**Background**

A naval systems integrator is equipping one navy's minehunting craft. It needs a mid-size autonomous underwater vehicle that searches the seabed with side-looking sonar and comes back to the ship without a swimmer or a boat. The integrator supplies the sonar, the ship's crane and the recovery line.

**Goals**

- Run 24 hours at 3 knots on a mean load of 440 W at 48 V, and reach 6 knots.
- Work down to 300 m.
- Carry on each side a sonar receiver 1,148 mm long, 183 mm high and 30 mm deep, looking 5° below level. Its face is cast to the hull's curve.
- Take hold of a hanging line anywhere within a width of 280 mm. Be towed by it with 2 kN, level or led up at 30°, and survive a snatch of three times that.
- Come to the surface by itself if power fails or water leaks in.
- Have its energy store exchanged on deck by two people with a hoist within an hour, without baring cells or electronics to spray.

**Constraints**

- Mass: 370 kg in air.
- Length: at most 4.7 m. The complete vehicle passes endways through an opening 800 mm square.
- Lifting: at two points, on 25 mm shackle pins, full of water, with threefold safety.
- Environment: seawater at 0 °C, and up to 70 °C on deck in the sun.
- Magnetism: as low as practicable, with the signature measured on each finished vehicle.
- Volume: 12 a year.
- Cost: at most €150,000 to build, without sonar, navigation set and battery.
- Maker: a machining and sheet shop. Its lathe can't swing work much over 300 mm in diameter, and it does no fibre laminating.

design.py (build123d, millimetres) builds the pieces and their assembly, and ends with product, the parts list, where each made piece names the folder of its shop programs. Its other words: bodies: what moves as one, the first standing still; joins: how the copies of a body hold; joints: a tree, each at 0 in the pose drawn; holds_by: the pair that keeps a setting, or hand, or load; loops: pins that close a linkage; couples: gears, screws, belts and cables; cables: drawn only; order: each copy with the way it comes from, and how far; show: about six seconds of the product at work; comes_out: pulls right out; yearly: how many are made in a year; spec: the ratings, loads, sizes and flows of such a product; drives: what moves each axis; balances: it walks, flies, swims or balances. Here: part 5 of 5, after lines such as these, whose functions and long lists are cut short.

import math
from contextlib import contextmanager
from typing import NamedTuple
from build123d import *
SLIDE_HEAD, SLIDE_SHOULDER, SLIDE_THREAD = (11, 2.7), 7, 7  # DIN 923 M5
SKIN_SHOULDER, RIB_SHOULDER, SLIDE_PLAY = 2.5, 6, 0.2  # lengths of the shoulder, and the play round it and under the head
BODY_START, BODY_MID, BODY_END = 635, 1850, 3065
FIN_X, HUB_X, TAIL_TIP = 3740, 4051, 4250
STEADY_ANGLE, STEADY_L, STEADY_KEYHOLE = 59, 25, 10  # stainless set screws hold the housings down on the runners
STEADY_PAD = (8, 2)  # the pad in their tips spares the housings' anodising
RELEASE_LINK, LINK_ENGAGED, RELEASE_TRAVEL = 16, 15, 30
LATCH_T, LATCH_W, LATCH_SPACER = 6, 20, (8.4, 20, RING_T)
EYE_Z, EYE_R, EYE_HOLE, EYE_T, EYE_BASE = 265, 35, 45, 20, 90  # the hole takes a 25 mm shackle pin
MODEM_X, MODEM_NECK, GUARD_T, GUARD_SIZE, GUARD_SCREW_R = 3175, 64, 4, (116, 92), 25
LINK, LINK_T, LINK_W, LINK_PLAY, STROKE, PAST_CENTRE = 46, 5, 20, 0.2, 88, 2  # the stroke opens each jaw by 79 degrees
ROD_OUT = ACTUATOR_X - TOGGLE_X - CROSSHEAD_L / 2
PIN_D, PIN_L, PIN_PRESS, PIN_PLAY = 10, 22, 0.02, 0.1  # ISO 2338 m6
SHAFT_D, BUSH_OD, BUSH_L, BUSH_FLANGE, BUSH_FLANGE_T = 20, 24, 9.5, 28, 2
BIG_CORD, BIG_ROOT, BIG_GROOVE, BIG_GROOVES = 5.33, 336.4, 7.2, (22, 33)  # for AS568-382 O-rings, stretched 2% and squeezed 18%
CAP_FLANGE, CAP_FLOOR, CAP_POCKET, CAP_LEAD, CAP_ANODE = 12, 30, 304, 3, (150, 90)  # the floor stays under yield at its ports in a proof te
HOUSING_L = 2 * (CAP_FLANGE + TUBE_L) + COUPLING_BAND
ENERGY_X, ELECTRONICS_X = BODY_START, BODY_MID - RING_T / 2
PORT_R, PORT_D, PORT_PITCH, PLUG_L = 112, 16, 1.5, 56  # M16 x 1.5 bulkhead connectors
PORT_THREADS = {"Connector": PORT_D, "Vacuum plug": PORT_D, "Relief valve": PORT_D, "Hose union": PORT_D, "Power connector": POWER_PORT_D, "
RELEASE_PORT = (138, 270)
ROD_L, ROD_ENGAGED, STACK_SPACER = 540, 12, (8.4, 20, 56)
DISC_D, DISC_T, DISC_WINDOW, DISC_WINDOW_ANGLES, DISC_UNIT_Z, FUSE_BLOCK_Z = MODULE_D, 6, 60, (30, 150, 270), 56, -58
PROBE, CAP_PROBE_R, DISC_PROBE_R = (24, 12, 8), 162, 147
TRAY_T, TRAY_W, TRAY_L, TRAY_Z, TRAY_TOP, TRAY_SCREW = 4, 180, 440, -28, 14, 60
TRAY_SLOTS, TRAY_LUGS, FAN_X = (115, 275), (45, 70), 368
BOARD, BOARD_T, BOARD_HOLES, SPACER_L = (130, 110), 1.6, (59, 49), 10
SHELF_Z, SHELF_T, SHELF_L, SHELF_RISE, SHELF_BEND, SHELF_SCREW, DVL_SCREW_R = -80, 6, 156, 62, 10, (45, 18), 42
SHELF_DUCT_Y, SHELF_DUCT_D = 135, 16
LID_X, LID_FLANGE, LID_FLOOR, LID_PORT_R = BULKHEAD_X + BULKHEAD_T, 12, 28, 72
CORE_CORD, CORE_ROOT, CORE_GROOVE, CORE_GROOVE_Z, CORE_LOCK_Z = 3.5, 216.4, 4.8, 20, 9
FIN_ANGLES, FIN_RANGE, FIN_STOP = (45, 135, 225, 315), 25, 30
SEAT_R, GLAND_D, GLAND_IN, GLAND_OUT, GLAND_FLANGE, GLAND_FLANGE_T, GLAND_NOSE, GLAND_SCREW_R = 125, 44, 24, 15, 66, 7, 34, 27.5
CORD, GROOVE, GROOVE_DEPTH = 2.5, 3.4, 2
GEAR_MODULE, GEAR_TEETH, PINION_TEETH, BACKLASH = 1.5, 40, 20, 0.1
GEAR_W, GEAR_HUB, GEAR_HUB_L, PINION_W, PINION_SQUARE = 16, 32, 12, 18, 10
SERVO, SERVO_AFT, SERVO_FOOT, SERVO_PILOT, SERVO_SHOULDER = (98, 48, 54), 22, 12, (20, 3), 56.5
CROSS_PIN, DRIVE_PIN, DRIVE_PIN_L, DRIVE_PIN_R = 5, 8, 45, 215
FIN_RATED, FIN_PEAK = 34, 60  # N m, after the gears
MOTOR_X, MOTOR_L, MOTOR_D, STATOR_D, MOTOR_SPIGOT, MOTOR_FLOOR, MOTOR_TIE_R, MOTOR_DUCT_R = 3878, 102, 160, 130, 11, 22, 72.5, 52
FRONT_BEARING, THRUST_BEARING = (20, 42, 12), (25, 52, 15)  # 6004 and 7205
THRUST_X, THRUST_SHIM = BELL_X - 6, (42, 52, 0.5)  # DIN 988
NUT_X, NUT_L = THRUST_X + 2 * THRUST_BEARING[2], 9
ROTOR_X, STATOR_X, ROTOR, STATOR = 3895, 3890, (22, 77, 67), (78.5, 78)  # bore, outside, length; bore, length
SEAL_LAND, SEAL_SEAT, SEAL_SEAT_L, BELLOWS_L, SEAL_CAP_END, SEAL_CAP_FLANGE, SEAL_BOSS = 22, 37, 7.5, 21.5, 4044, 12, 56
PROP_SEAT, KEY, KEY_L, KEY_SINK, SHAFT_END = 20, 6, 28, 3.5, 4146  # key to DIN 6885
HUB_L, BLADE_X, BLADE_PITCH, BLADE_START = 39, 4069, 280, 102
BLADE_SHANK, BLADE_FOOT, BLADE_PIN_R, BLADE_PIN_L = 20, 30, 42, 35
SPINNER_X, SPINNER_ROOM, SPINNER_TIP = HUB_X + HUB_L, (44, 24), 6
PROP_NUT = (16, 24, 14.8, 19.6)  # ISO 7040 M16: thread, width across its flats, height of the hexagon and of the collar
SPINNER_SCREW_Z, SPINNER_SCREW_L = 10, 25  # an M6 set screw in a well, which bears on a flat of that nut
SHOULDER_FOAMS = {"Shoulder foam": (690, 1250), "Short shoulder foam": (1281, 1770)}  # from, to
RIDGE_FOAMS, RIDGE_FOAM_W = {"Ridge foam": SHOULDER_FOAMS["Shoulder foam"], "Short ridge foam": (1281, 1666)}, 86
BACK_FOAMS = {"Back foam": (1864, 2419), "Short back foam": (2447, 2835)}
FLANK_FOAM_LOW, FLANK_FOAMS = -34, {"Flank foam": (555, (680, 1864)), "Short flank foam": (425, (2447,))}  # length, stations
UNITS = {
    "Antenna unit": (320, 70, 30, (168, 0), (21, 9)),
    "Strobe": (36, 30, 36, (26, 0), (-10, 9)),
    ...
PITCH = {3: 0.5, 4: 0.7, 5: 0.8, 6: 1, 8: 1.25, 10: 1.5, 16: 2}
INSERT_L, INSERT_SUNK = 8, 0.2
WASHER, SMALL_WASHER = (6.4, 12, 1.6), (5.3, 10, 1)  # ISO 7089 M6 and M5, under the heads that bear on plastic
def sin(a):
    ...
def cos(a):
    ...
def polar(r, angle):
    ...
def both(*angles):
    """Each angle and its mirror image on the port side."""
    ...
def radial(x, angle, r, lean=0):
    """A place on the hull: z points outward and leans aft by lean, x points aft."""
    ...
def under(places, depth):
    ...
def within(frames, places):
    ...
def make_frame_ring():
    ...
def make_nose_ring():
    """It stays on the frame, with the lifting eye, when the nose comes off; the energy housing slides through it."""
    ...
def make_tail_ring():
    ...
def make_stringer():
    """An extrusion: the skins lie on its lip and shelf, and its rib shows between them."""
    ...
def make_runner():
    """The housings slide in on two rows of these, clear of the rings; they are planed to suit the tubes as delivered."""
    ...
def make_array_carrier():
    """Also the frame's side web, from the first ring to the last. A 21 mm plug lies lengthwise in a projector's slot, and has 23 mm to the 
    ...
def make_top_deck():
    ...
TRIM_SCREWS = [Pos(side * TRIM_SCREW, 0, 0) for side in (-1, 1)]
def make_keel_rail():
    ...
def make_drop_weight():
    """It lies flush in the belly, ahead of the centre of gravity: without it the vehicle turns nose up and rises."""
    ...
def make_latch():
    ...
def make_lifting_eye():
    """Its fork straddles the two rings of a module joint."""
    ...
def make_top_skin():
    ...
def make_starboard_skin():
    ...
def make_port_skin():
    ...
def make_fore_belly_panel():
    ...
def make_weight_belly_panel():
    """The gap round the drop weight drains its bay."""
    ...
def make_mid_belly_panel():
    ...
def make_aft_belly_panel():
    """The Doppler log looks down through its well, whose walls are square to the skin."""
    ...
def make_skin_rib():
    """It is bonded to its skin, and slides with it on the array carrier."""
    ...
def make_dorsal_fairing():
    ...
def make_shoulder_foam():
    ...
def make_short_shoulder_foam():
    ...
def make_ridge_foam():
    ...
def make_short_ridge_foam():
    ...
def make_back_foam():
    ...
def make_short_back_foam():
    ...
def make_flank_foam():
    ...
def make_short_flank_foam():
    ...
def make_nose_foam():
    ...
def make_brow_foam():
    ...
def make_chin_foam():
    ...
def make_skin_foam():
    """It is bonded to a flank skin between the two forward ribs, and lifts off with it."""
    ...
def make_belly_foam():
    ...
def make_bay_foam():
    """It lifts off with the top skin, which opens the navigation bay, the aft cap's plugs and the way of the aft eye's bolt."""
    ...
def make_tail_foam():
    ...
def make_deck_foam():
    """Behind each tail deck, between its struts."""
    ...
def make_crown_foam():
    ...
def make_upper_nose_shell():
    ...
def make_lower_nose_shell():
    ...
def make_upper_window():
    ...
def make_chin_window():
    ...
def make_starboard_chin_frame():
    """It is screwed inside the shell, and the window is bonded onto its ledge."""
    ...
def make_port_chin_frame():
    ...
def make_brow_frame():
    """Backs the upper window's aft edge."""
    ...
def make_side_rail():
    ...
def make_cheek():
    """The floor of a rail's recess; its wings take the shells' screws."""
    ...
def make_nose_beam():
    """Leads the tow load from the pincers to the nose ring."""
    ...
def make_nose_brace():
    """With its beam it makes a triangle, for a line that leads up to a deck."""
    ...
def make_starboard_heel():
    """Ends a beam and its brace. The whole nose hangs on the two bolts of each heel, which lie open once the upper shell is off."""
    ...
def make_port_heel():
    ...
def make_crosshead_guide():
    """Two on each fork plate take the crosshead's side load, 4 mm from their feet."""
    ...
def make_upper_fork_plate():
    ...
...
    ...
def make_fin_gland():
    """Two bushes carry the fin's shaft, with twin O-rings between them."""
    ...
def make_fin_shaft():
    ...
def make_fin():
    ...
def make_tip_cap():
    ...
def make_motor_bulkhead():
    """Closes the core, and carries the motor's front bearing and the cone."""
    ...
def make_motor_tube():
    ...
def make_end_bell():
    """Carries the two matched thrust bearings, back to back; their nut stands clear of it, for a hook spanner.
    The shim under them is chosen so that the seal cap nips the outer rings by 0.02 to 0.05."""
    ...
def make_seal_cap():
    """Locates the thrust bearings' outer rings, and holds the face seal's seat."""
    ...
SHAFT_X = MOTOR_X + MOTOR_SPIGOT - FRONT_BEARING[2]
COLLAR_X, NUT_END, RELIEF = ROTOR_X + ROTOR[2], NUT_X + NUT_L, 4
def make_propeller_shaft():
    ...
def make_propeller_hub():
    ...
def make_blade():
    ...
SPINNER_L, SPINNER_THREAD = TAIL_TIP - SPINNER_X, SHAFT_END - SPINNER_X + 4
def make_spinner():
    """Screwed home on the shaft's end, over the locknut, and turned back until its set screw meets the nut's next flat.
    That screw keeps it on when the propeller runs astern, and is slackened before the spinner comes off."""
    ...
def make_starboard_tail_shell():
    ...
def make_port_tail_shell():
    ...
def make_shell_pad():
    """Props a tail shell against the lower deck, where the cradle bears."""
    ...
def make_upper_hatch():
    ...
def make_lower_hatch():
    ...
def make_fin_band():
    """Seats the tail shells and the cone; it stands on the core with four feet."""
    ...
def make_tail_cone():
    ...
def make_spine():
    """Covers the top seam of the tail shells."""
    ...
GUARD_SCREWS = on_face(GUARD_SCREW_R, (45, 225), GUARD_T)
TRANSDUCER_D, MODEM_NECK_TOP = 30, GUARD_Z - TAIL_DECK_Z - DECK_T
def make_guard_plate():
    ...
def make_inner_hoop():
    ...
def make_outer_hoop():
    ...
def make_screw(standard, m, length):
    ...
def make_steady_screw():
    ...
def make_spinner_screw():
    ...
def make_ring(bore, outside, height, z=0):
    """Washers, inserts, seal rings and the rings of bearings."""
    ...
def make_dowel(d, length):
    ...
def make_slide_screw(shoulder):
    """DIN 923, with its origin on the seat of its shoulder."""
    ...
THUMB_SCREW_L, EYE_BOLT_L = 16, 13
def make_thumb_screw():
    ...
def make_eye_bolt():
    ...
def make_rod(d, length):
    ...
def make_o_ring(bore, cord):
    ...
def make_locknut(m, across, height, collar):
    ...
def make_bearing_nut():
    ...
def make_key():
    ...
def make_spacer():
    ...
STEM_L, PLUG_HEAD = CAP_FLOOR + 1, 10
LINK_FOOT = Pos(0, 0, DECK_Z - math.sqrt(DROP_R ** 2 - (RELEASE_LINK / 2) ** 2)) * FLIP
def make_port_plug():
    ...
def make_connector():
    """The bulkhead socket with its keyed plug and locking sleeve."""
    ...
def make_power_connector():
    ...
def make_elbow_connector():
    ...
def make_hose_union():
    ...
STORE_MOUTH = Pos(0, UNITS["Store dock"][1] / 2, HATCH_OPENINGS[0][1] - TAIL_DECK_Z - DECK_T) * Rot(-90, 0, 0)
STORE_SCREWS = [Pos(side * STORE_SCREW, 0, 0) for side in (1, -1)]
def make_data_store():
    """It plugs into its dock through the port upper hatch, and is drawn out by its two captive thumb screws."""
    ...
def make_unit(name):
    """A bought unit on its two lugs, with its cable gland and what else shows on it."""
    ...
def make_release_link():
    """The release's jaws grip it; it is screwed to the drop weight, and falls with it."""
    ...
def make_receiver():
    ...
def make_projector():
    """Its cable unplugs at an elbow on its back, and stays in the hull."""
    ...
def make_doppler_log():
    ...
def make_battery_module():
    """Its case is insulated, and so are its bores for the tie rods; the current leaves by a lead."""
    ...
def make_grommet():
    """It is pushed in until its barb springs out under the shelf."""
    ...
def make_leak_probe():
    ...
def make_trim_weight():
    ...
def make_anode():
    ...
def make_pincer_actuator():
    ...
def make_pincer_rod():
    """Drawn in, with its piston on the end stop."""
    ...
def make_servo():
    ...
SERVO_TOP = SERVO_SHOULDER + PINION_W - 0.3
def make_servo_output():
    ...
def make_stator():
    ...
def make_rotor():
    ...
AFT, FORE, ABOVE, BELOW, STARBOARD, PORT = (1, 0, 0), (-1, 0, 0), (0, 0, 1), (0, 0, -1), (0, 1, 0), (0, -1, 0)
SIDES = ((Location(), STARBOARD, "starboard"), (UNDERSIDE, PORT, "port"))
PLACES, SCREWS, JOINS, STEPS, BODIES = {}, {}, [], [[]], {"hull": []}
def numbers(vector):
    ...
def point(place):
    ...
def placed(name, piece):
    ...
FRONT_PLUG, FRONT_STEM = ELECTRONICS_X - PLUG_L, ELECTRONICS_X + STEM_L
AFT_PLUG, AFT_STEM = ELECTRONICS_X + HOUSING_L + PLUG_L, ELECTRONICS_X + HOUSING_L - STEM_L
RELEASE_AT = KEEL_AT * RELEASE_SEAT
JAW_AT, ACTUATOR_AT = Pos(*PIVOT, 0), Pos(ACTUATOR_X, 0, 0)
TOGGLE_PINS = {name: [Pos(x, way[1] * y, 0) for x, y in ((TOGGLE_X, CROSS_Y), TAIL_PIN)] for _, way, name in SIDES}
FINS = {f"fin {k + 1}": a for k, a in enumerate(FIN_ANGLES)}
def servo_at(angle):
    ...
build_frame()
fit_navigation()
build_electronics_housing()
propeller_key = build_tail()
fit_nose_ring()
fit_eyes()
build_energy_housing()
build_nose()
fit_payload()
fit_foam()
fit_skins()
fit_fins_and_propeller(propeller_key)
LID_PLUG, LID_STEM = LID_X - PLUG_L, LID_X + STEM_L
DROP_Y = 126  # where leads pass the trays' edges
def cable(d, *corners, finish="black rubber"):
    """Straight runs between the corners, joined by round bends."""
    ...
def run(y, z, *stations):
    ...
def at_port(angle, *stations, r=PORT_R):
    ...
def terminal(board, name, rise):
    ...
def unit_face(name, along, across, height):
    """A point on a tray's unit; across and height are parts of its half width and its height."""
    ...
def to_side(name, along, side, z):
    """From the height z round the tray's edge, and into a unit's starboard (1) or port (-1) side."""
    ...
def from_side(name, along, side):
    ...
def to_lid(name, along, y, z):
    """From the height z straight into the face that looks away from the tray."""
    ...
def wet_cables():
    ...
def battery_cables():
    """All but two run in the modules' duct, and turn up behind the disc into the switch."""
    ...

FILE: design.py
def tray_cables():
    middle = ELECTRONICS_X + HOUSING_L / 2
    plug = ELECTRONICS_X + CAP_FLOOR + TRAY_L + DISC_T
    socket, probe = 2 * middle - plug, HOUSING_L / 2 - CAP_L - PROBE[2]
    contactor, fuses = (socket + DISC_T + UNITS[name][2] for name in DISC_UNITS)
    power, signals = [], []

    def across(routes, d, before, contact, after):
        """A line from the sonar tray to the control tray ends on the back of a rack plug, and goes on from its socket."""
        routes += [(d, *before, (plug, *contact)), (d, (socket, *contact), *after)]

    across(power, 10, [*terminal("Power board", "drives", 60), (2126, 100, 45)], (100, 45), [(2400, 100, 45), (2400, UNITS["Contactor"][0] / 2, 45)])
    across(power, 6, [*terminal("Power board", "switch", 60), (2126, -100, 45)], (-100, 45), [(2466, -100, 45), *to_side("Network switch", 20, -1, 20)])
    across(power, 6, to_lid("Converter", 30, 20, -98)[::-1], (20, -98), [(2456, 20, -98), *to_side("Computer", 0, 1, -70)])
    across(power, 6, [*at_port(255, FRONT_STEM, 2230), (2280, -20, -104)], (-20, -104), [(2388, -20, -104), (2388, -20, FUSE_BLOCK_Z - UNITS["Fuse block"][1] / 2)])
    power += [
        (12, *at_port(75, FRONT_STEM, 1939), *terminal("Power board", "supply", 56)[::-1]),
        (10, *run(15, 50, contactor, 2452), (2520, DROP_Y, 50), *to_side("Motor driver", 40, 1, 50)),
        (10, *from_side("Motor driver", -24, 1), (2719, DROP_Y, 40), *at_port(45, 2765, AFT_STEM)),
        (8, *run(42, -66, unit_face("Motor driver", 70, 0, 0).X, fuses)),
        (8, *run(-42, -66, fuses, 2500), *run(-108, -70, 2600, 2700), *at_port(195, 2770, AFT_STEM)),
        (6, *terminal("Power board", "amplifier", 28), *to_side("Transmit amplifier", -10, 1, 12)),
        (6, *terminal("Power board", "converter", 28), *to_side("Converter", -49, -1, 12)),
        (6, *from_side("Converter", 30, 1), *from_side("Sonar processor", 30, 1)[::-1]),
        (4, *to_lid("Computer", -60, -25, 34)[::-1], *terminal("Safety board", "supply", 50)[::-1]),
        (5, *terminal("Safety board", "coil", 110), (2480, -10, 94), *run(-10, 70, 2445, contactor)),
        *[(3, *[fan * Pos(x, y, 20) for x, y in ((0, UNITS["Fan"][1] / 2), (0, 50), (TRAY_SLOTS[1] + UNITS["Computer"][0] / 2 - FAN_X, 50))]) for fan in PLACES["Fan"]],
    ]
    across(signals, 5, [*at_port(105, FRONT_STEM, 2100), (2200, -105, 74)], (-105, 74), [(2420, -105, 74), *run(-40, 100, 2520, 2700), *terminal("Safety board", "key", 116)[::-1]])
    across(signals, 5, [*to_lid("Sonar processor", 50, -40, 60)[::-1], (2250, -115, 60)], (-115, 60), [(2500, -115, 60), *to_side("Network switch", -20, -1, 30)])
    across(signals, 4, [(FRONT_STEM, 36, 110), *run(50, 118, 1900, 2200), (2280, 105, 74)], (105, 74), [(2500, 105, 74), *to_lid("Computer", -24, 52, 74)])
    across(signals, 4, at_port(RELEASE_PORT[1], FRONT_STEM, r=RELEASE_PORT[0]), (0, -RELEASE_PORT[0]),
           [(2580, 0, -RELEASE_PORT[0]), (2675, 112, -90), (2675, 112, 14), *terminal("Safety board", "release", 30)[::-1]])
    across(signals, 3, [*run(-9, -CAP_PROBE_R, middle - probe, 1930), (1990, -9, -137)], (-9, -137),
           [(2420, -9, -137), *run(-9, -150, 2480, 2620), (2745, 100, -110), (2745, 100, 6), *terminal("Safety board", "fore leak", 22)[::-1]])
    for a, contact in ((225, (-16, -124)), (285, (6, -120))):
        across(signals, 5, [*at_port(a, FRONT_STEM, 1906), (1970, *contact)], contact, to_lid("Network switch", 0, *contact))
    for side, receiver, projector, mast in zip((1, -1), both(-15), both(15), both(45)):
        x, _, z = unit_face("Sonar processor", 0, 0, 0.5)
        across(signals, 6, [*at_port(mast, FRONT_STEM, 2230), (2280, side * 85, 68)], (side * 85, 68), [(2535, side * 85, 68), *to_lid("Computer", 0, side * 36, 64)])
        signals += [(8, *at_port(receiver, FRONT_STEM, 2086), (x, side * 108, z), unit_face("Sonar processor", 0, side, 0.5)),
                    (5, *at_port(projector, FRONT_STEM, 1911), *to_side("Transmit amplifier", -34, side, 0))]
    signals += [
        (5, *from_side("Sonar processor", -56, 1), *from_side("Transmit amplifier", 50, 1)[::-1]),
        (3, *run(8, -CAP_PROBE_R, middle + probe, 2758), (2758, 108, -104), (2758, 108, 14), *terminal("Safety board", "aft leak", 30)[::-1]),
        (4, (unit_face("Computer", -70, 0, 0).X, -20, 0), *terminal("Safety board", "computer", 16.4)[::-1]),
        (5, *from_side("Computer", -40, 1), *from_side("Network switch", -40, 1)[::-1]),
        (5, unit_face("Network switch", -55, 0, 0.5), unit_face("Motor driver", 70, 0, 0.325)),
        *[(5, *at_port(a, AFT_STEM, 2785), (2730, y, 72), *to_lid("Computer", -40, y, 72)) for a, y in ((135, -34), (165, -50), (15, 8))],
    ]
    return [cable(*route, finish="orange rubber") for route in power] + [cable(*route, finish="grey rubber") for route in signals]


def core_cables():
    half, level = SERVO[1] / 2, 60
    routes = [(10, *at_port(90, LID_STEM, 3780, r=LID_PORT_R), *at_port(90, 3830, STATOR_X, r=MOTOR_DUCT_R)),
              (6, *at_port(270, LID_STEM, 3640, r=LID_PORT_R), radial(3640, 315, LID_PORT_R * sin(45)) * Pos(0, half, 0))]
    for a, x in ((45, 3650), (315, 3680), (225, 3650)):
        routes.append((5, radial(x, a, level) * Pos(0, half, 0), radial(x, a, level) * Pos(0, level, 0), radial(x, a - 90, level) * Pos(0, -half, 0)))
    return [cable(*route) for route in routes]


# ================================================================ parts list
ALUMINIUM, SHEET, TITANIUM, STAINLESS = "aluminium 6061-T6", "aluminium 5052-H32", "titanium grade 2", "stainless steel 316"
HULL, BLACK, ANODISED = "#2a2a2c paint", "#08080a plastic", "dark grey anodised aluminium"
MADE = (
    (ALUMINIUM, ANODISED, (
        "Frame ring", "Nose ring", "Tail ring", "Top deck", "Keel rail", "Latch", "Nose beam", "Nose brace", "Starboard heel", "Port heel", "Crosshead guide",
        "Strut", "Tail deck", "Tail bulkhead", "Housing tube", "Coupling", "Battery cap", "Valve cap", "Electronics front cap", "Electronics aft cap",
        "Core tube", "Core lid", "Fin gland", "Motor bulkhead", "Motor tube", "End bell", "Seal cap")),
    (ALUMINIUM, "black anodised aluminium", ("Upper fork plate", "Lower fork plate")),
    (ALUMINIUM, "#4a4a4c paint", ("Array carrier",)),
    (ALUMINIUM, "aluminium", ("Centring disc", "Servo core")),
    ("aluminium 6063-T6", "#4a4a4c paint", ("Stringer",)),
    (SHEET, "aluminium", ("Tray",)),
    (SHEET, ANODISED, ("Navigation shelf",)),
    (TITANIUM, "titanium", ("Lifting eye", "Side rail", "Jaw", "Jaw post", "Crosshead", "Toggle link", "Fin shaft", "Guard plate", "Inner hoop", "Outer hoop")),
    (STAINLESS, "stainless steel", ("Propeller shaft", "Propeller hub")),
    (STAINLESS, "#55565a paint", ("Blade",)),
    (STAINLESS, HULL, ("Drop weight",)),
    ("case-hardening steel 16MnCr5", "steel", ("Pinion", "Fin gear")),  # they run in the core's oil, and are demagnetised before fitting
    (SHEET, HULL, ("Tail cone",)),
    ("ASA", HULL, ("Top skin", "Starboard skin", "Port skin", "Fore belly panel", "Weight belly panel", "Mid belly panel", "Aft belly panel",
                   "Dorsal fairing", "Upper nose shell", "Lower nose shell", "Starboard tail shell", "Port tail shell")),
    ("ASA", BLACK, ("Upper window", "Upper hatch", "Lower hatch", "Skin rib")),
    ("ASA", "#1c1c1e plastic", ("Chin window",)),
    ("ASA", "white plastic", ("Tip cap",)),
    ("PA12", "#08080a paint", ("Fin", "Cheek")),
    ("PA12", HULL, ("Spine",)),
    ("PA12", BLACK, ("Brow frame", "Starboard chin frame", "Port chin frame", "Shell pad")),
    ("PA12", "#55565a paint", ("Fin band",)),
    ("acetal (POM)", "#2a2a2c plastic", ("Spinner", "Jaw bush")),
    ("acetal (POM)", "white plastic", ("Bush", "Runner", "Skid")),
    ("foam", "#d9c98a plastic", (*SHOULDER_FOAMS, *RIDGE_FOAMS, *BACK_FOAMS, *FLANK_FOAMS, "Bay foam", "Skin foam", "Belly foam", "Nose foam", "Brow foam",
                                 "Chin foam", "Tail foam", "Deck foam", "Crown foam")),  # rigid PVC foam of 250 kg/m3, rated for 300 m
    ("FR4", "green", ("Power board", "Safety board")),
)
HARDWARE = {"Tie rod": f"ROD M8x{ROD_L}", "Link pin": f"ISO2338 {PIN_D}x{PIN_L}",
            "Locknut M8": "ISO7040 M8", "Locknut M16": "ISO7040 M16", "Washer M5": "ISO7089 M5", "Washer M6": "ISO7089 M6", "Washer M16": "ISO7089 M16"}
O_RINGS = {"Core O-ring": (216, CORE_CORD), "Motor O-ring": (126, CORD), "Cap O-ring": (58, CORD),
           "Gland O-ring": (40, CORD), "Shaft O-ring": (SHAFT_D, CORD)}
SERVO_NAME = "oil-filled brushless servo 48 V 40 W, 160:1, 18 N m rated, 32 peak, 60 deg/s, with driver, CAN, absolute encoder and power-off brake"
ACTUATOR_NAME = f"oil-filled, pressure-balanced linear actuator 48 V 120 W, 400 N, {STROKE} mm stroke, self-locking, with driver, CAN, position and load sensors and wet-mate plug"
STORE_NAME = "removable data store, potted, with its wet-mate dock"
SLIDE_NAME = "slotted shoulder screw DIN 923 M5 x {:g}, A4, with DIN 267-28 locking patch"
RELEASE_NAME = "fail-safe drop weight release 12 V, 2 kN, with latch, own cell and pressure switch: under water it lets go when its hold line goes dead"
SEAL_NAME, THRUST_NAME = "mechanical face seal 22 mm, carbon on silicon carbide, NBR bellows", "angular contact ball bearing 7205 BECBP, universally matchable, 25 x 52 x 15"
BOUGHT = {  # what it is sold as, grams, finish
    "Battery module": ("lithium-ion battery module 50 V 3.7 kWh, 310 x 150, with protection board and thermistors", 18000, "#27508c plastic"),
    "Battery switch": ("battery disconnect unit 60 V 60 A with fuse, CAN, pressure sensor and inputs for charging, enabling and two leak probes", 400, "black plastic"),
    "Contactor": ("sealed DC contactor 60 V 100 A, coil 12 V 3.6 W, with auxiliary contact and 22 ohm precharge relay, coil 12 V 0.4 W", 420, "black plastic"),
    "Fuse block": ("fused power and CAN splitter 60 V, outputs of 10 A and 7.5 A", 150, "black plastic"),
    "Rack plug": ("floating blind-mate rack connector, plug half with guide pins; power, signal and Ethernet contacts to suit, up to 60 A", 130, "grey plastic"),
    "Rack socket": ("floating blind-mate rack connector, socket half; power, signal and Ethernet contacts to suit, up to 60 A", 130, "grey plastic"),
    "Transmit amplifier": ("sonar transmit amplifier 48 V 150 W, 300 kHz, with waveform and gate input, finned case", 1600, "aluminium"),
    "Converter": ("isolated DC converter 48 V to 12 V, 240 W", 700, "aluminium"),
    "Sonar processor": ("sonar processor 12 V 50 W with ping generator, finned case", 1200, "aluminium"),
    "Motor driver": ("brushless motor driver 48 V 50 A with CAN gateway, finned case", 900, "aluminium"),
    "Network switch": ("Ethernet switch with power over Ethernet 48 V", 400, "aluminium"),
    "Computer": ("vehicle computer 12 V 20 W, finned case", 1100, "aluminium"),
    "Fan": ("fan 12 V 2 W, 60 x 60 x 25, on a foot", 90, "black plastic"),
    "Leak probe": ("leak probe, sponge type", 5, "blue plastic"),
    "Receiver": ("synthetic aperture sonar receiver array 300 kHz, two rows, potted", 11000, BLACK),
    "Projector": ("sonar projector 300 kHz, potted, with wet-mate elbow plug", 800, BLACK),
    "Obstacle sonar": ("forward-looking obstacle sonar, 300 m", 900, "black plastic"),
    "Echosounder": ("multibeam echosounder, 300 m, with a port for its sound speed probe", 3500, "black plastic"),
    "CTD probe": ("pumped conductivity, temperature and depth probe with intake tube", 480, "titanium"),
    "Inertial unit": ("fibre-optic inertial navigation unit in a titanium housing", 4700, "titanium"),
    "Doppler log": ("Doppler velocity log 600 kHz", 2700, "#1c1c1e plastic"),
    "Modem": ("acoustic modem with transducer", 1300, "#1c1c1e plastic"),
    "Data store": (STORE_NAME, 250, "titanium"),
    "Store dock": (STORE_NAME, 450, "black plastic"),
    "Thumb screw": (f"knurled thumb screw DIN 464 M5 x {THUMB_SCREW_L}, A4, captive", 16, "stainless steel"),
    "Eye bolt": ("eye bolt DIN 580 M8, A4, 140 kg", 55, "stainless steel"),
    "Skin screw": (SLIDE_NAME.format(SKIN_SHOULDER), 4, "stainless steel"),
    "Rib screw": (SLIDE_NAME.format(RIB_SHOULDER), 5, "stainless steel"),
    "Charge socket": ("wet-mate charge socket 60 V 30 A on a foot, with enabling plug", 250, "black plastic"),
    "Pinger": ("emergency pinger 37.5 kHz with its own cell", 300, "aluminium"),
    "Antenna unit": ("potted antenna unit: satellite positioning, wireless LAN and satellite beacon with its own cell", 1500, "white plastic"),
    "Strobe": ("strobe light with its own cell, 300 m", 150, "#8a8d90 plastic"),
    "Key switch": ("magnetic key switch with key, 300 m", 60, "titanium"),
    "Compensator": ("oil compensator 1.2 l, 0.5 bar, with relief valve at 1.5 bar", 2300, "black plastic"),  # 15% of the oil, which swells 5% from 0 to 70 C
    "Weight release": (RELEASE_NAME, 480, "titanium"),
    "Release link": (RELEASE_NAME, 20, "titanium"),
    "Stack spacer": ("aluminium spacer {1} x {2}, for M8".format(*STACK_SPACER), 39, "aluminium"),
    "Latch spacer": ("aluminium spacer {1} x {2}, for M8".format(*LATCH_SPACER), 14, "aluminium"),
    "Connector": ("wet-mate bulkhead connector M16 x 1.5 with face O-ring, keyed plug and locking sleeve; contacts to suit its cable, up to 10 A each", 90, "black plastic"),
    "Power connector": ("high-power wet-mate bulkhead connector M20 x 1.5 with face O-ring, keyed plug and locking sleeve; 4 contacts of 50 A, 6 for signals", 280, "black plastic"),
    "Elbow connector": ("high-power wet-mate bulkhead connector M20 x 1.5 with face O-ring, keyed elbow plug and locking sleeve; 4 contacts of 50 A, 6 for signals", 300, "black plastic"),
    "Vacuum plug": ("vacuum and filling port M16 x 1.5 with face O-ring", 60, "stainless steel"),
    "Relief valve": ("pressure relief valve M16 x 1.5 with face O-ring, opens outward at 0.35 bar", 60, "stainless steel"),
    "Hose union": ("hose union M16 x 1.5 with face O-ring, for 8 mm hose", 60, "stainless steel"),
    "Trim weight": ("lead trim weight 180 x 70 x 20 with two M6 inserts", 2850, "#55585e paint"),
    "Anode": ("zinc button anode 44 mm", 150, "zinc"),
    "Spacer": ("hexagon spacer M3 x 10, male and female", 2, "brass"),
    "Wide washer M4": ("washer ISO 7093 M4, A4", 1, "stainless steel"),
    "Key": (f"parallel key DIN 6885 A {KEY} x {KEY} x {KEY_L}, A4", 8, "stainless steel"),
    "Gear pin": (f"grooved pin ISO 8740 {CROSS_PIN} x {GEAR_HUB}, stainless", 5, "stainless steel"),
    "Drive pin": (f"grooved pin ISO 8740 {DRIVE_PIN} x {DRIVE_PIN_L}, A4", 18, "stainless steel"),
    "Blade pin": (f"grooved pin ISO 8740 {CROSS_PIN} x {BLADE_PIN_L}, A4", 5, "stainless steel"),
    "Bearing nut": ("self-locking bearing nut KMK 5, M25 x 1.5", 30, "steel"),
    "Bearing shim": ("shim ring DIN 988 {} x {} x {}".format(*THRUST_SHIM), 3, "steel"),
    "Thrust bearing inner": (THRUST_NAME, 45, "steel"),
    "Thrust bearing outer": (THRUST_NAME, 85, "steel"),
    "Seal bellows": (SEAL_NAME, 35, "stainless steel"),
    "Seal seat": (SEAL_NAME, 20, "dark grey plastic"),
    "Motor stator": ("frameless brushless motor stator 130 mm, 48 V 1.5 kW, 16 N m at 900 rpm, Hall sensors", 3400, "copper"),
    "Motor rotor": ("frameless brushless motor rotor 77 mm, sleeved magnets", 2100, "steel"),
    "Fin servo": (SERVO_NAME, 820, "black plastic"),
    "Servo output": (SERVO_NAME, 40, "steel"),
    "Pincer actuator": (ACTUATOR_NAME, 1750, "titanium"),
    "Pincer rod": (ACTUATOR_NAME, 200, "stainless steel"),
}


def thread(male, d, start, end, pitch=None, spot=(0, 0)):
    return {"male": male, "d": d, "pitch": pitch or PITCH[d], "from": numbers((*spot, start)), "to": numbers((*spot, end))}


def tapped_in(places, m, depth):
    return [thread(False, m, p.position.Z, p.position.Z - depth, spot=(p.position.X, p.position.Y)) for p in places]


BOUGHT_THREADS = {
    **{name: [thread(True, d, 0, -STEM_L, PORT_PITCH)] for name, d in PORT_THREADS.items()},
    **{name: [thread(True, 5, 0, -SLIDE_THREAD)] for name in ("Skin screw", "Rib screw")},
    "Thumb screw": [thread(True, 5, 0, -THUMB_SCREW_L)],
    "Eye bolt": [thread(True, 8, 0, -EYE_BOLT_L)],
    "Store dock": [thread(False, 5, 0, 0) | {"from": numbers(p.position), "to": numbers((p * Pos(0, 0, -11.6)).position)} for p in within([STORE_MOUTH], STORE_SCREWS)],
    "Spacer": [thread(True, 3, 0, -TRAY_T), thread(False, 3, SPACER_L, SPACER_L - 7)],
    "Bearing nut": [thread(False, THRUST_BEARING[0], 0, NUT_L, 1.5)],
    "Pincer rod": [thread(True, 8, -ROD_OUT, -ROD_OUT - ROD_STUD)],
    "Servo output": tapped_in([Pos(0, 0, SERVO_TOP)], 4, 10.4),
    "Release link": [thread(False, 8, LINK_FOOT.position.Z, LINK_FOOT.position.Z + 18.5)],
    "Trim weight": tapped_in(TRIM_SCREWS, 6, 12),
    "Doppler log": tapped_in(under(DVL_SCREWS, SHELF_T), 6, 13),
    "Modem": tapped_in(under(GUARD_SCREWS, GUARD_T - MODEM_NECK_TOP), 4, 7.4),
}
MADE_THREADS = {
    "Propeller shaft": [thread(True, 16, SPINNER_X - SHAFT_X, SHAFT_END - SHAFT_X), thread(True, THRUST_BEARING[0], NUT_X - SHAFT_X, NUT_END - SHAFT_X, 1.5)],
    "Battery cap": tapped_in(TIE_RODS, 8, ROD_ENGAGED + 2),
    "Spinner": [thread(False, 16, SPINNER_ROOM[1], SPINNER_THREAD)],
}

if __name__ == "__main__":
    assembly = Compound(children=[
        *placed("Array carrier", make_array_carrier()),  # Array carrier
        *placed("Frame ring", make_frame_ring()),  # Frame ring
        *placed("Flank foam", make_flank_foam()),  # Flank foam
        *placed("Short flank foam", make_short_flank_foam()),  # Short flank foam
        *placed("Stringer", make_stringer()),  # Stringer
        *placed("Runner", make_runner()),  # Runner
        *placed("Top deck", make_top_deck()),  # Top deck
        *placed("Ridge foam", make_ridge_foam()),  # Ridge foam
        *placed("Short ridge foam", make_short_ridge_foam()),  # Short ridge foam
        *placed("Keel rail", make_keel_rail()),  # Keel rail
        *placed("Trim weight", make_trim_weight()),  # Trim weight
        *placed("Weight release", make_unit("Weight release")),  # Weight release
        *placed("Release link", make_release_link()),  # Release link
        *placed("Navigation shelf", make_navigation_shelf()),  # Navigation shelf
        *placed("Grommet", make_grommet()),  # Grommet
        *placed("Doppler log", make_doppler_log()),  # Doppler log
        *placed("Inertial unit", make_unit("Inertial unit")),  # Inertial unit
        *placed("Coupling", make_coupling()),  # Coupling
        *placed("Housing O-ring", make_o_ring(BIG_ROOT, BIG_CORD)),  # Housing O-ring
        *placed("Housing tube", make_housing_tube()),  # Housing tube
        *placed("Electronics front cap", make_electronics_front_cap()),  # Electronics front cap
        *placed("Connector", make_connector()),  # Connector
        *placed("Power connector", make_power_connector()),  # Power connector
        *placed("Elbow connector", make_elbow_connector()),  # Elbow connector
        *placed("Vacuum plug", make_port_plug()),  # Vacuum plug
        *placed("Tray", make_tray()),  # Tray
        *placed("Centring disc", make_centring_disc()),  # Centring disc
        *placed("Skid", make_skid()),  # Skid
        *placed("Rack plug", make_unit("Rack plug")),  # Rack plug
        *placed("Rack socket", make_unit("Rack socket")),  # Rack socket
        *placed("Transmit amplifier", make_unit("Transmit amplifier")),  # Transmit amplifier
        *placed("Converter", make_unit("Converter")),  # Converter
        *placed("Sonar processor", make_unit("Sonar processor")),  # Sonar processor
        *placed("Fan", make_unit("Fan")),  # Fan
        *placed("Spacer", make_spacer()),  # Spacer
        *placed("Power board", make_power_board()),  # Power board
        *placed("Electronics aft cap", make_electronics_aft_cap()),  # Electronics aft cap
        *placed("Motor driver", make_unit("Motor driver")),  # Motor driver
        *placed("Network switch", make_unit("Network switch")),  # Network switch
        *placed("Computer", make_unit("Computer")),  # Computer
        *placed("Safety board", make_safety_board()),  # Safety board
        *placed("Contactor", make_unit("Contactor")),  # Contactor
        *placed("Fuse block", make_unit("Fuse block")),  # Fuse block
        *placed("Leak probe", make_leak_probe()),  # Leak probe
        *placed("Latch", make_latch()),  # Latch
        *placed("Battery cap", make_battery_cap()),  # Battery cap
        *placed("Valve cap", make_valve_cap()),  # Valve cap
        *placed("Eye bolt", make_eye_bolt()),  # Eye bolt
        *placed("Latch spacer", make_ring(*LATCH_SPACER)),  # Latch spacer
        *placed("Relief valve", make_port_plug()),  # Relief valve
        *placed("Tie rod", make_rod(8, ROD_L)),  # Tie rod
        *placed("Stack spacer", make_ring(*STACK_SPACER)),  # Stack spacer
        *placed("Battery module", make_battery_module()),  # Battery module
        *placed("Locknut M8", make_locknut(8, 13, 6.8, 9.2)),  # Locknut M8
        *placed("Battery switch", make_unit("Battery switch")),  # Battery switch
        *placed("Washer M5", make_ring(*SMALL_WASHER)),  # Washer M5
        *placed("Steady screw", make_steady_screw()),  # Steady screw
        *placed("Tail ring", make_tail_ring()),  # Tail ring
        *placed("Strut", make_strut()),  # Strut
        *placed("Tail bulkhead", make_tail_bulkhead()),  # Tail bulkhead
        *placed("Core tube", make_core_tube()),  # Core tube
        *placed("Fin gland", make_fin_gland()),  # Fin gland
        *placed("Gland O-ring", make_o_ring(*O_RINGS["Gland O-ring"])),  # Gland O-ring
        *placed("Shaft O-ring", make_o_ring(*O_RINGS["Shaft O-ring"])),  # Shaft O-ring
        *placed("Bush", make_bush()),  # Bush
        *placed("Fin band", make_fin_band()),  # Fin band
        *placed("Insert M5", make_ring(5, 6, INSERT_L, -INSERT_L)),  # Insert M5
        *placed("Washer M6", make_ring(*WASHER)),  # Washer M6
        *placed("Fin gear", make_fin_gear()),  # Fin gear
        *placed("Fin shaft", make_fin_shaft()),  # Fin shaft
        *placed("Gear pin", make_dowel(CROSS_PIN, GEAR_HUB)),  # Gear pin
        *placed("Core lid", make_core_lid()),  # Core lid
        *placed("Core O-ring", make_o_ring(*O_RINGS["Core O-ring"])),  # Core O-ring
        *placed("Hose union", make_hose_union()),  # Hose union
        *placed("Servo core", make_servo_core()),  # Servo core
        *placed("Fin servo", make_servo()),  # Fin servo
        *placed("Servo output", make_servo_output()),  # Servo output
        *placed("Pinion", make_pinion()),  # Pinion
        *placed("Wide washer M4", make_ring(4.3, 12, 1)),  # Wide washer M4
        *placed("Motor bulkhead", make_motor_bulkhead()),  # Motor bulkhead
        *placed("Motor O-ring", make_o_ring(*O_RINGS["Motor O-ring"])),  # Motor O-ring
        *placed("Motor tube", make_motor_tube()),  # Motor tube
        *placed("Motor stator", make_stator()),  # Motor stator
        *placed("Propeller shaft", make_propeller_shaft()),  # Propeller shaft
        *placed("Key", make_key()),  # Key
        *placed("Motor rotor", make_rotor()),  # Motor rotor
        *placed("Front bearing inner", make_ring(FRONT_BEARING[0], 27, FRONT_BEARING[2])),  # Front bearing inner
        *placed("Front bearing outer", make_ring(27.1, *FRONT_BEARING[1:])),  # Front bearing outer
        *placed("End bell", make_end_bell()),  # End bell
        *placed("Bearing shim", make_ring(*THRUST_SHIM)),  # Bearing shim
        *placed("Thrust bearing inner", make_ring(THRUST_BEARING[0], 36, THRUST_BEARING[2])),  # Thrust bearing inner
        *placed("Thrust bearing outer", make_ring(36.1, *THRUST_BEARING[1:])),  # Thrust bearing outer
        *placed("Bearing nut", make_bearing_nut()),  # Bearing nut
        *placed("Seal bellows", make_ring(SEAL_LAND, 36, BELLOWS_L, -BELLOWS_L)),  # Seal bellows
        *placed("Seal seat", make_ring(SEAL_LAND + 2, SEAL_SEAT, SEAL_SEAT_L)),  # Seal seat
        *placed("Seal cap", make_seal_cap()),  # Seal cap
        *placed("Cap O-ring", make_o_ring(*O_RINGS["Cap O-ring"])),  # Cap O-ring
        *placed("Tail deck", make_tail_deck()),  # Tail deck
        *placed("Deck foam", make_deck_foam()),  # Deck foam
        *placed("Nose ring", make_nose_ring()),  # Nose ring
        *placed("Nose beam", make_nose_beam()),  # Nose beam
        *placed("Nose brace", make_nose_brace()),  # Nose brace
        *placed("Starboard heel", make_starboard_heel()),  # Starboard heel
        *placed("Port heel", make_port_heel()),  # Port heel
        *placed("Lower fork plate", make_lower_fork_plate()),  # Lower fork plate
        *placed("Crosshead guide", make_crosshead_guide()),  # Crosshead guide
        *placed("Jaw", make_jaw()),  # Jaw
        *placed("Jaw bush", make_jaw_bush()),  # Jaw bush
        *placed("Jaw post", make_jaw_post()),  # Jaw post
        *placed("Upper fork plate", make_upper_fork_plate()),  # Upper fork plate
        *placed("Pincer actuator", make_pincer_actuator()),  # Pincer actuator
        *placed("Pincer rod", make_pincer_rod()),  # Pincer rod
        *placed("Crosshead", make_crosshead()),  # Crosshead
        *placed("Toggle link", make_toggle_link()),  # Toggle link
        *placed("Link pin", make_dowel(PIN_D, PIN_L)),  # Link pin
        *placed("Obstacle sonar", make_unit("Obstacle sonar")),  # Obstacle sonar
        *placed("Echosounder", make_unit("Echosounder")),  # Echosounder
        *placed("CTD probe", make_unit("CTD probe")),  # CTD probe
        *placed("Cheek", make_cheek()),  # Cheek
        *placed("Side rail", make_side_rail()),  # Side rail
        *placed("Nose foam", make_nose_foam()),  # Nose foam
        *placed("Brow foam", make_brow_foam()),  # Brow foam
        *placed("Chin foam", make_chin_foam()),  # Chin foam
        *placed("Lifting eye", make_lifting_eye()),  # Lifting eye
        *placed("Antenna unit", make_unit("Antenna unit")),  # Antenna unit
        *placed("Strobe", make_unit("Strobe")),  # Strobe
        *placed("Key switch", make_unit("Key switch")),  # Key switch
        *placed("Modem", make_unit("Modem")),  # Modem
        *placed("Store dock", make_unit("Store dock")),  # Store dock
        *placed("Data store", make_data_store()),  # Data store
        *placed("Thumb screw", make_thumb_screw()),  # Thumb screw
        *placed("Charge socket", make_unit("Charge socket")),  # Charge socket
        *placed("Compensator", make_unit("Compensator")),  # Compensator
        *placed("Pinger", make_unit("Pinger")),  # Pinger
        *placed("Anode", make_anode()),  # Anode
        *placed("Receiver", make_receiver()),  # Receiver
        *placed("Projector", make_projector()),  # Projector
        *placed("Shoulder foam", make_shoulder_foam()),  # Shoulder foam
        *placed("Short shoulder foam", make_short_shoulder_foam()),  # Short shoulder foam
        *placed("Back foam", make_back_foam()),  # Back foam
        *placed("Short back foam", make_short_back_foam()),  # Short back foam
        *placed("Tail foam", make_tail_foam()),  # Tail foam
        *placed("Crown foam", make_crown_foam()),  # Crown foam
        *placed("Starboard skin", make_starboard_skin()),  # Starboard skin
        *placed("Skin rib", make_skin_rib()),  # Skin rib
        *placed("Skin foam", make_skin_foam()),  # Skin foam
        *placed("Port skin", make_port_skin()),  # Port skin
        *placed("Top skin", make_top_skin()),  # Top skin
        *placed("Dorsal fairing", make_dorsal_fairing()),  # Dorsal fairing
        *placed("Bay foam", make_bay_foam()),  # Bay foam
        *placed("Fore belly panel", make_fore_belly_panel()),  # Fore belly panel
        *placed("Belly foam", make_belly_foam()),  # Belly foam
        *placed("Weight belly panel", make_weight_belly_panel()),  # Weight belly panel

        *placed("Mid belly panel", make_mid_belly_panel()),  # Mid belly panel
        *placed("Aft belly panel", make_aft_belly_panel()),  # Aft belly panel
        *placed("Drop weight", make_drop_weight()),  # Drop weight
        *placed("Upper nose shell", make_upper_nose_shell()),  # Upper nose shell
        *placed("Brow frame", make_brow_frame()),  # Brow frame
        *placed("Upper window", make_upper_window()),  # Upper window
        *placed("Lower nose shell", make_lower_nose_shell()),  # Lower nose shell
        *placed("Starboard chin frame", make_starboard_chin_frame()),  # Starboard chin frame
        *placed("Port chin frame", make_port_chin_frame()),  # Port chin frame
        *placed("Chin window", make_chin_window()),  # Chin window
        *placed("Starboard tail shell", make_starboard_tail_shell()),  # Starboard tail shell
        *placed("Shell pad", make_shell_pad()),  # Shell pad
        *placed("Insert M4", make_ring(4, 5, 4, -4)),  # Insert M4
        *placed("Upper hatch", make_upper_hatch()),  # Upper hatch
        *placed("Lower hatch", make_lower_hatch()),  # Lower hatch
        *placed("Port tail shell", make_port_tail_shell()),  # Port tail shell
        *placed("Tail cone", make_tail_cone()),  # Tail cone
        *placed("Spine", make_spine()),  # Spine
        *placed("Guard plate", make_guard_plate()),  # Guard plate
        *placed("Inner hoop", make_inner_hoop()),  # Inner hoop
        *placed("Outer hoop", make_outer_hoop()),  # Outer hoop
        *placed("Drive pin", make_dowel(DRIVE_PIN, DRIVE_PIN_L)),  # Drive pin
        *placed("Fin", make_fin()),  # Fin
        *placed("Tip cap", make_tip_cap()),  # Tip cap
        *placed("Propeller hub", make_propeller_hub()),  # Propeller hub
        *placed("Blade", make_blade()),  # Blade
        *placed("Blade pin", make_dowel(CROSS_PIN, BLADE_PIN_L)),  # Blade pin
        *placed("Washer M16", make_ring(17, 30, 3)),  # Washer M16
        *placed("Locknut M16", make_locknut(*PROP_NUT)),  # Locknut M16
        *placed("Spinner", make_spinner()),  # Spinner
        *placed("Spinner screw", make_spinner_screw()),  # Spinner screw
        *placed("Skin screw", make_slide_screw(SKIN_SHOULDER)),  # Skin screw
        *placed("Rib screw", make_slide_screw(RIB_SHOULDER)),  # Rib screw
        *placed("Sunk screw M5x12", make_screw("ISO10642", 5, 12)),  # Sunk screw M5x12
        *placed("Sunk screw M5x25", make_screw("ISO10642", 5, 25)),  # Sunk screw M5x25
        *placed("Sunk screw M6x16", make_screw("ISO10642", 6, 16)),  # Sunk screw M6x16
        *placed("Sunk screw M6x20", make_screw("ISO10642", 6, 20)),  # Sunk screw M6x20
        *placed("Sunk screw M6x25", make_screw("ISO10642", 6, 25)),  # Sunk screw M6x25
        *placed("Sunk screw M6x30", make_screw("ISO10642", 6, 30)),  # Sunk screw M6x30
        *placed("Sunk screw M8x30", make_screw("ISO10642", 8, 30)),  # Sunk screw M8x30
        *placed("Sunk screw M8x45", make_screw("ISO10642", 8, 45)),  # Sunk screw M8x45
        *placed("Sunk screw M10x40", make_screw("ISO10642", 10, 40)),  # Sunk screw M10x40
        *placed("Cap screw M4x8", make_screw("ISO4762", 4, 8)),  # Cap screw M4x8
        *placed("Cap screw M4x10", make_screw("ISO4762", 4, 10)),  # Cap screw M4x10
        *placed("Cap screw M5x10", make_screw("ISO4762", 5, 10)),  # Cap screw M5x10
        *placed("Cap screw M5x12", make_screw("ISO4762", 5, 12)),  # Cap screw M5x12
        *placed("Cap screw M5x16", make_screw("ISO4762", 5, 16)),  # Cap screw M5x16
        *placed("Cap screw M5x20", make_screw("ISO4762", 5, 20)),  # Cap screw M5x20
        *placed("Cap screw M6x10", make_screw("ISO4762", 6, 10)),  # Cap screw M6x10
        *placed("Cap screw M6x12", make_screw("ISO4762", 6, 12)),  # Cap screw M6x12
        *placed("Cap screw M6x16", make_screw("ISO4762", 6, 16)),  # Cap screw M6x16
        *placed("Cap screw M6x20", make_screw("ISO4762", 6, 20)),  # Cap screw M6x20
        *placed("Cap screw M6x35", make_screw("ISO4762", 6, 35)),  # Cap screw M6x35
        *placed("Cap screw M6x50", make_screw("ISO4762", 6, 50)),  # Cap screw M6x50
        *placed("Cap screw M6x130", make_screw("ISO4762", 6, 130)),  # Cap screw M6x130
        *placed("Cap screw M8x20", make_screw("ISO4762", 8, 20)),  # Cap screw M8x20
        *placed("Cap screw M8x25", make_screw("ISO4762", 8, 25)),  # Cap screw M8x25
        *placed("Cap screw M8x35", make_screw("ISO4762", 8, 35)),  # Cap screw M8x35
        *placed("Cap screw M8x40", make_screw("ISO4762", 8, 40)),  # Cap screw M8x40
        *placed("Cap screw M10x30", make_screw("ISO4762", 10, 30)),  # Cap screw M10x30
        *placed("Cap screw M10x35", make_screw("ISO4762", 10, 35)),  # Cap screw M10x35
        *placed("Cap screw M10x40", make_screw("ISO4762", 10, 40)),  # Cap screw M10x40
        *placed("Cap screw M10x90", make_screw("ISO4762", 10, 90)),  # Cap screw M10x90
        *placed("Button screw M3x6", make_screw("ISO7380", 3, 6)),  # Button screw M3x6
        *placed("Button screw M4x8", make_screw("ISO7380", 4, 8)),  # Button screw M4x8
        *placed("Button screw M5x12", make_screw("ISO7380", 5, 12)),  # Button screw M5x12
    ])

product = {
    "name": "ECA autonomous underwater vehicle",
    "yearly": 12,
    "balances": True,
    "pieces": {
        **{name: {"folder": name.lower().replace(" ", "_"), "material": material, "finish": finish} | ({"threads": MADE_THREADS[name]} if name in MADE_THREADS else {})
           for material, finish, names in MADE for name in names},
        **{name: {"bought": standard, "material": "stainless steel 316", "finish": "stainless steel"} for name, standard in (SCREWS | HARDWARE).items()},
        **{name: {"bought": f"ORING {bore}x{cord}", "material": "rubber NBR", "finish": "black rubber"} for name, (bore, cord) in O_RINGS.items()},
        "Housing O-ring": {"bought": "O-ring AS568-382, NBR 70, as stretched onto its groove", "material": "rubber NBR", "finish": "black rubber"},
        "Steady screw": {"bought": f"set screw M10 x {STEADY_L}, A4, with acetal pad and DIN 267-28 locking patch", "material": STAINLESS,
                         "finish": "stainless steel", "threads": [thread(True, 10, 0, STEADY_PAD[1] - STEADY_L)]},
        "Spinner screw": {"bought": f"set screw ISO 4026 M6 x {SPINNER_SCREW_L}, A4, with DIN 267-28 locking patch", "material": STAINLESS,
                          "finish": "stainless steel", "threads": [thread(True, 6, 0, -SPINNER_SCREW_L)]},
        "Grommet": {"bought": f"grommet, 8 mm bore, for a {SHELF_DUCT_D} mm hole in {SHELF_T} mm plate", "material": "rubber EPDM", "finish": "black rubber"},
        "Insert M4": {"bought": "INSERT M4x4", "material": "stainless steel 316", "finish": "stainless steel"},
        "Insert M5": {"bought": f"INSERT M5x{INSERT_L}", "material": "stainless steel 316", "finish": "stainless steel"},
        **{f"Front bearing {ring}": {"bought": "BEARING 6004"} for ring in ("inner", "outer")},
        **{name: {"bought": sold_as, "grams": grams, "finish": finish} | ({"threads": BOUGHT_THREADS[name]} if name in BOUGHT_THREADS else {})
           for name, (sold_as, grams, finish) in BOUGHT.items()},
    },
    "bodies": BODIES,
    "joins": JOINS,
    "joints": [
        {"name": "propeller", "type": "hinge", "on": "hull", "moves": "propeller", "at": point(Pos(BLADE_X, 0, 0)), "axis": AFT},  # ahead is positive
        *[{"name": fin, "type": "hinge", "on": "hull", "moves": fin, "at": point(radial(FIN_X, a, SEAT_R)), "axis": numbers((0, *polar(1, a))),
           "range": [-FIN_RANGE, FIN_RANGE]} for fin, a in FINS.items()],  # the controller's limits, 5 degrees short of the stops
        *[{"name": f"{fin} servo", "type": "hinge", "on": "hull", "moves": f"{fin} servo", "at": point(servo_at(a) * Pos(0, 0, SERVO[2])),
           "axis": numbers((0, *polar(1, a)))} for fin, a in FINS.items()],
        {"name": "pincers", "type": "slide", "on": "hull", "moves": "crosshead", "at": point(ACTUATOR_AT), "axis": FORE, "range": [0, STROKE]},
        *[{"name": f"{name} jaw", "type": "hinge", "on": "hull", "moves": f"{name} jaw", "at": point(side * JAW_AT), "axis": [0, 0, -way[1]]} for side, way, name in SIDES],
        *[{"name": f"{name} link", "type": "hinge", "on": "crosshead", "moves": f"{name} link", "at": point(inner), "axis": ABOVE} for name, (inner, _) in TOGGLE_PINS.items()],
        {"name": "drop weight", "type": "slide", "on": "hull", "moves": "drop weight", "at": point(RELEASE_AT), "axis": BELOW, "range": [0, RELEASE_TRAVEL],
         "comes_out": True, "holds_by": ["Weight release-1", "Release link-1"]},
    ],
    "loops": [{"between": [f"{name} link", f"{name} jaw"], "at": point(outer), "axis": ABOVE} for name, (_, outer) in TOGGLE_PINS.items()],
    "couples": [{"follows": f"{fin} servo", "drive": fin, "ratio": -GEAR_TEETH / PINION_TEETH, "between": [f"Pinion-{k + 1}", f"Fin gear-{k + 1}"]} for k, fin in enumerate(FINS)],
    "drives": [
        {"joint": "propeller", "by": ["Motor stator-1", "Motor rotor-1"], "rated": 16, "peak": 22, "speed": 900 * 6},  # 0.5 N m per A, and 45 A from the driver
        *[{"joint": fin, "by": [f"Fin servo-{k + 1}", f"Servo output-{k + 1}"], "rated": FIN_RATED, "peak": FIN_PEAK, "speed": 30, "brake": True}
          for k, fin in enumerate(FINS)],
        {"joint": "pincers", "by": ["Pincer actuator-1", "Pincer rod-1"], "rated": 400, "peak": 800, "speed": 100},
    ],
    # Rails: three 50 V modules in parallel (11.1 kWh) -> battery switch (60 A) -> elbow connector, two contacts a pole -> wet cable of 2 x 16 mm2, which
    # also carries the switch's CAN to the computer -> power connector -> power board, which fuses four 48 V rails. Every line between the two trays
    # passes a rack plug and its socket.
    #   drives, 2 x 25 A -> contactor -> motor driver (45 A peak) -> two power connectors and 3 x 6 mm2 -> stator, with its Hall sensors in the same cable
    #       from the driver's supply terminals and its CAN gateway (Ethernet from the computer) -> fuse block
    #           10 A -> fin bus (7 A peak, CAN) -> four servos in a chain, each with its driver, absolute encoder and the output for its brake
    #           7.5 A -> pincer actuator (5 A peak, CAN), whose own driver reverses it and reads its sensors; the obstacle sonar steers onto the line,
    #                    and its push on a jaw, or the jolt that the inertial unit feels, shuts the pincers in 0.9 s
    #   amplifier, 10 A -> transmit amplifier -> both projectors; the sonar processor sends it the ping's waveform and gate,
    #                      from the clock that samples the receivers
    #   converter, 7.5 A -> 12 V, 20 A -> sonar processor (both receivers), computer (antennas, strobe, modem, data store's dock, inertial unit
    #                       and Doppler log) and safety board, whose 1.1 A fuse covers key, coils and release; processor and computer each feed a fan
    #   switch, 5 A -> network switch, which feeds the obstacle sonar and the echosounder over their Ethernet cables; the CTD probe hangs on the echosounder
    # Charging (30 A, 2 x 6 mm2): socket under the starboard upper hatch -> elbow connector on the battery cap -> battery switch, which the socket's plug enables.
    # Stop: on the computer's command the safety board closes the precharge relay and then the contactor (12 V, 0.3 A). The key lies in series with both
    # coils, and the board reads it: a pulled key, or the end of the watchdog's pulses, drops them until a fresh command arms it again, and the fins'
    # brakes close. It reads the contactor's auxiliary contact, so a welded one is reported and the computer opens the battery switch.
    # It also feeds the release's hold line (12 V, 20 mA). Each of its leads has a plug of its own kind; only the two leak probes, wired alike, share one.
    # Leak: two probes in the electronics housing go to the safety board; two in the energy housing, and its pressure sensor, to the battery
    # switch, which tells the computer. Either way the weight drops, the drives stay on to drive up, and at the surface the computer opens
    # the battery switch. That opens by itself if the computer falls silent; a dead watchdog or supply also drops the weight.
    # Pinger, strobe, satellite beacon and release have their own cells.
    "cables": [*wet_cables(), *battery_cables(), *tray_cables(), *core_cables()],
    "order": STEPS[0],  # the cables, the housings' vacuum test, the tail's oil and the trim in a tank are no steps here
    "show": [
        {"move": {"propeller": 540, "fin 1": 20, "fin 2": -20, "fin 3": -20, "fin 4": 20}, "seconds": 1.4},  # dive
        {"move": {"propeller": 1080, "fin 1": -20, "fin 2": -20, "fin 3": 20, "fin 4": 20}, "seconds": 1.4},  # turn
        {"move": {"propeller": 1620, "fin 1": -20, "fin 2": 20, "fin 3": 20, "fin 4": -20}, "seconds": 1.4},  # surface
        {"move": {"propeller": 1980, "fin 1": 0, "fin 2": 0, "fin 3": 0, "fin 4": 0, "pincers": STROKE}, "seconds": 1.1},  # meet the recovery line
        {"move": {"propeller": 2160, "pincers": 0}, "seconds": 0.9},
    ],
    "spec": {
        "size": [TAIL_TIP, None, None], "grams": 370000, "volts": 48, "watts": 440, "run_hours": 24, "ip": 68,
        "loads": [
            *[{"on": f"Lifting eye-{k + 1}", "newtons": 10500, "way": ABOVE, "at": point(Pos(x, 0, EYE_Z + EYE_HOLE / 2))}
              for k, x in enumerate((BODY_START, BODY_END))],  # three times the flooded weight, of which the aft eye bears 56%
            *[{"on": f"Jaw-{k + 1}", "newtons": 1000, "way": way, "at": point(jaw * JAW_PULL)}
              for k, jaw in enumerate(PLACES["Jaw"]) for way in (FORE, numbers((-cos(30), 0, sin(30))))],  # the tow line, level and leading up to a deck
            {"on": "Jaw-1", "newtons": 2000, "way": numbers((-cos(30), 0, sin(30))), "at": point(PLACES["Jaw"][0] * JAW_PULL)},  # all of it on one jaw
            *[{"in": f"Housing tube-{k + 1}", "bar": 30} for k in range(4)],  # the sea presses from outside, at 300 m
            {"joint": "propeller", "newton_metres": 16},
            *[{"joint": fin, "newton_metres": FIN_RATED} for fin in FINS],
        ],
    },
}
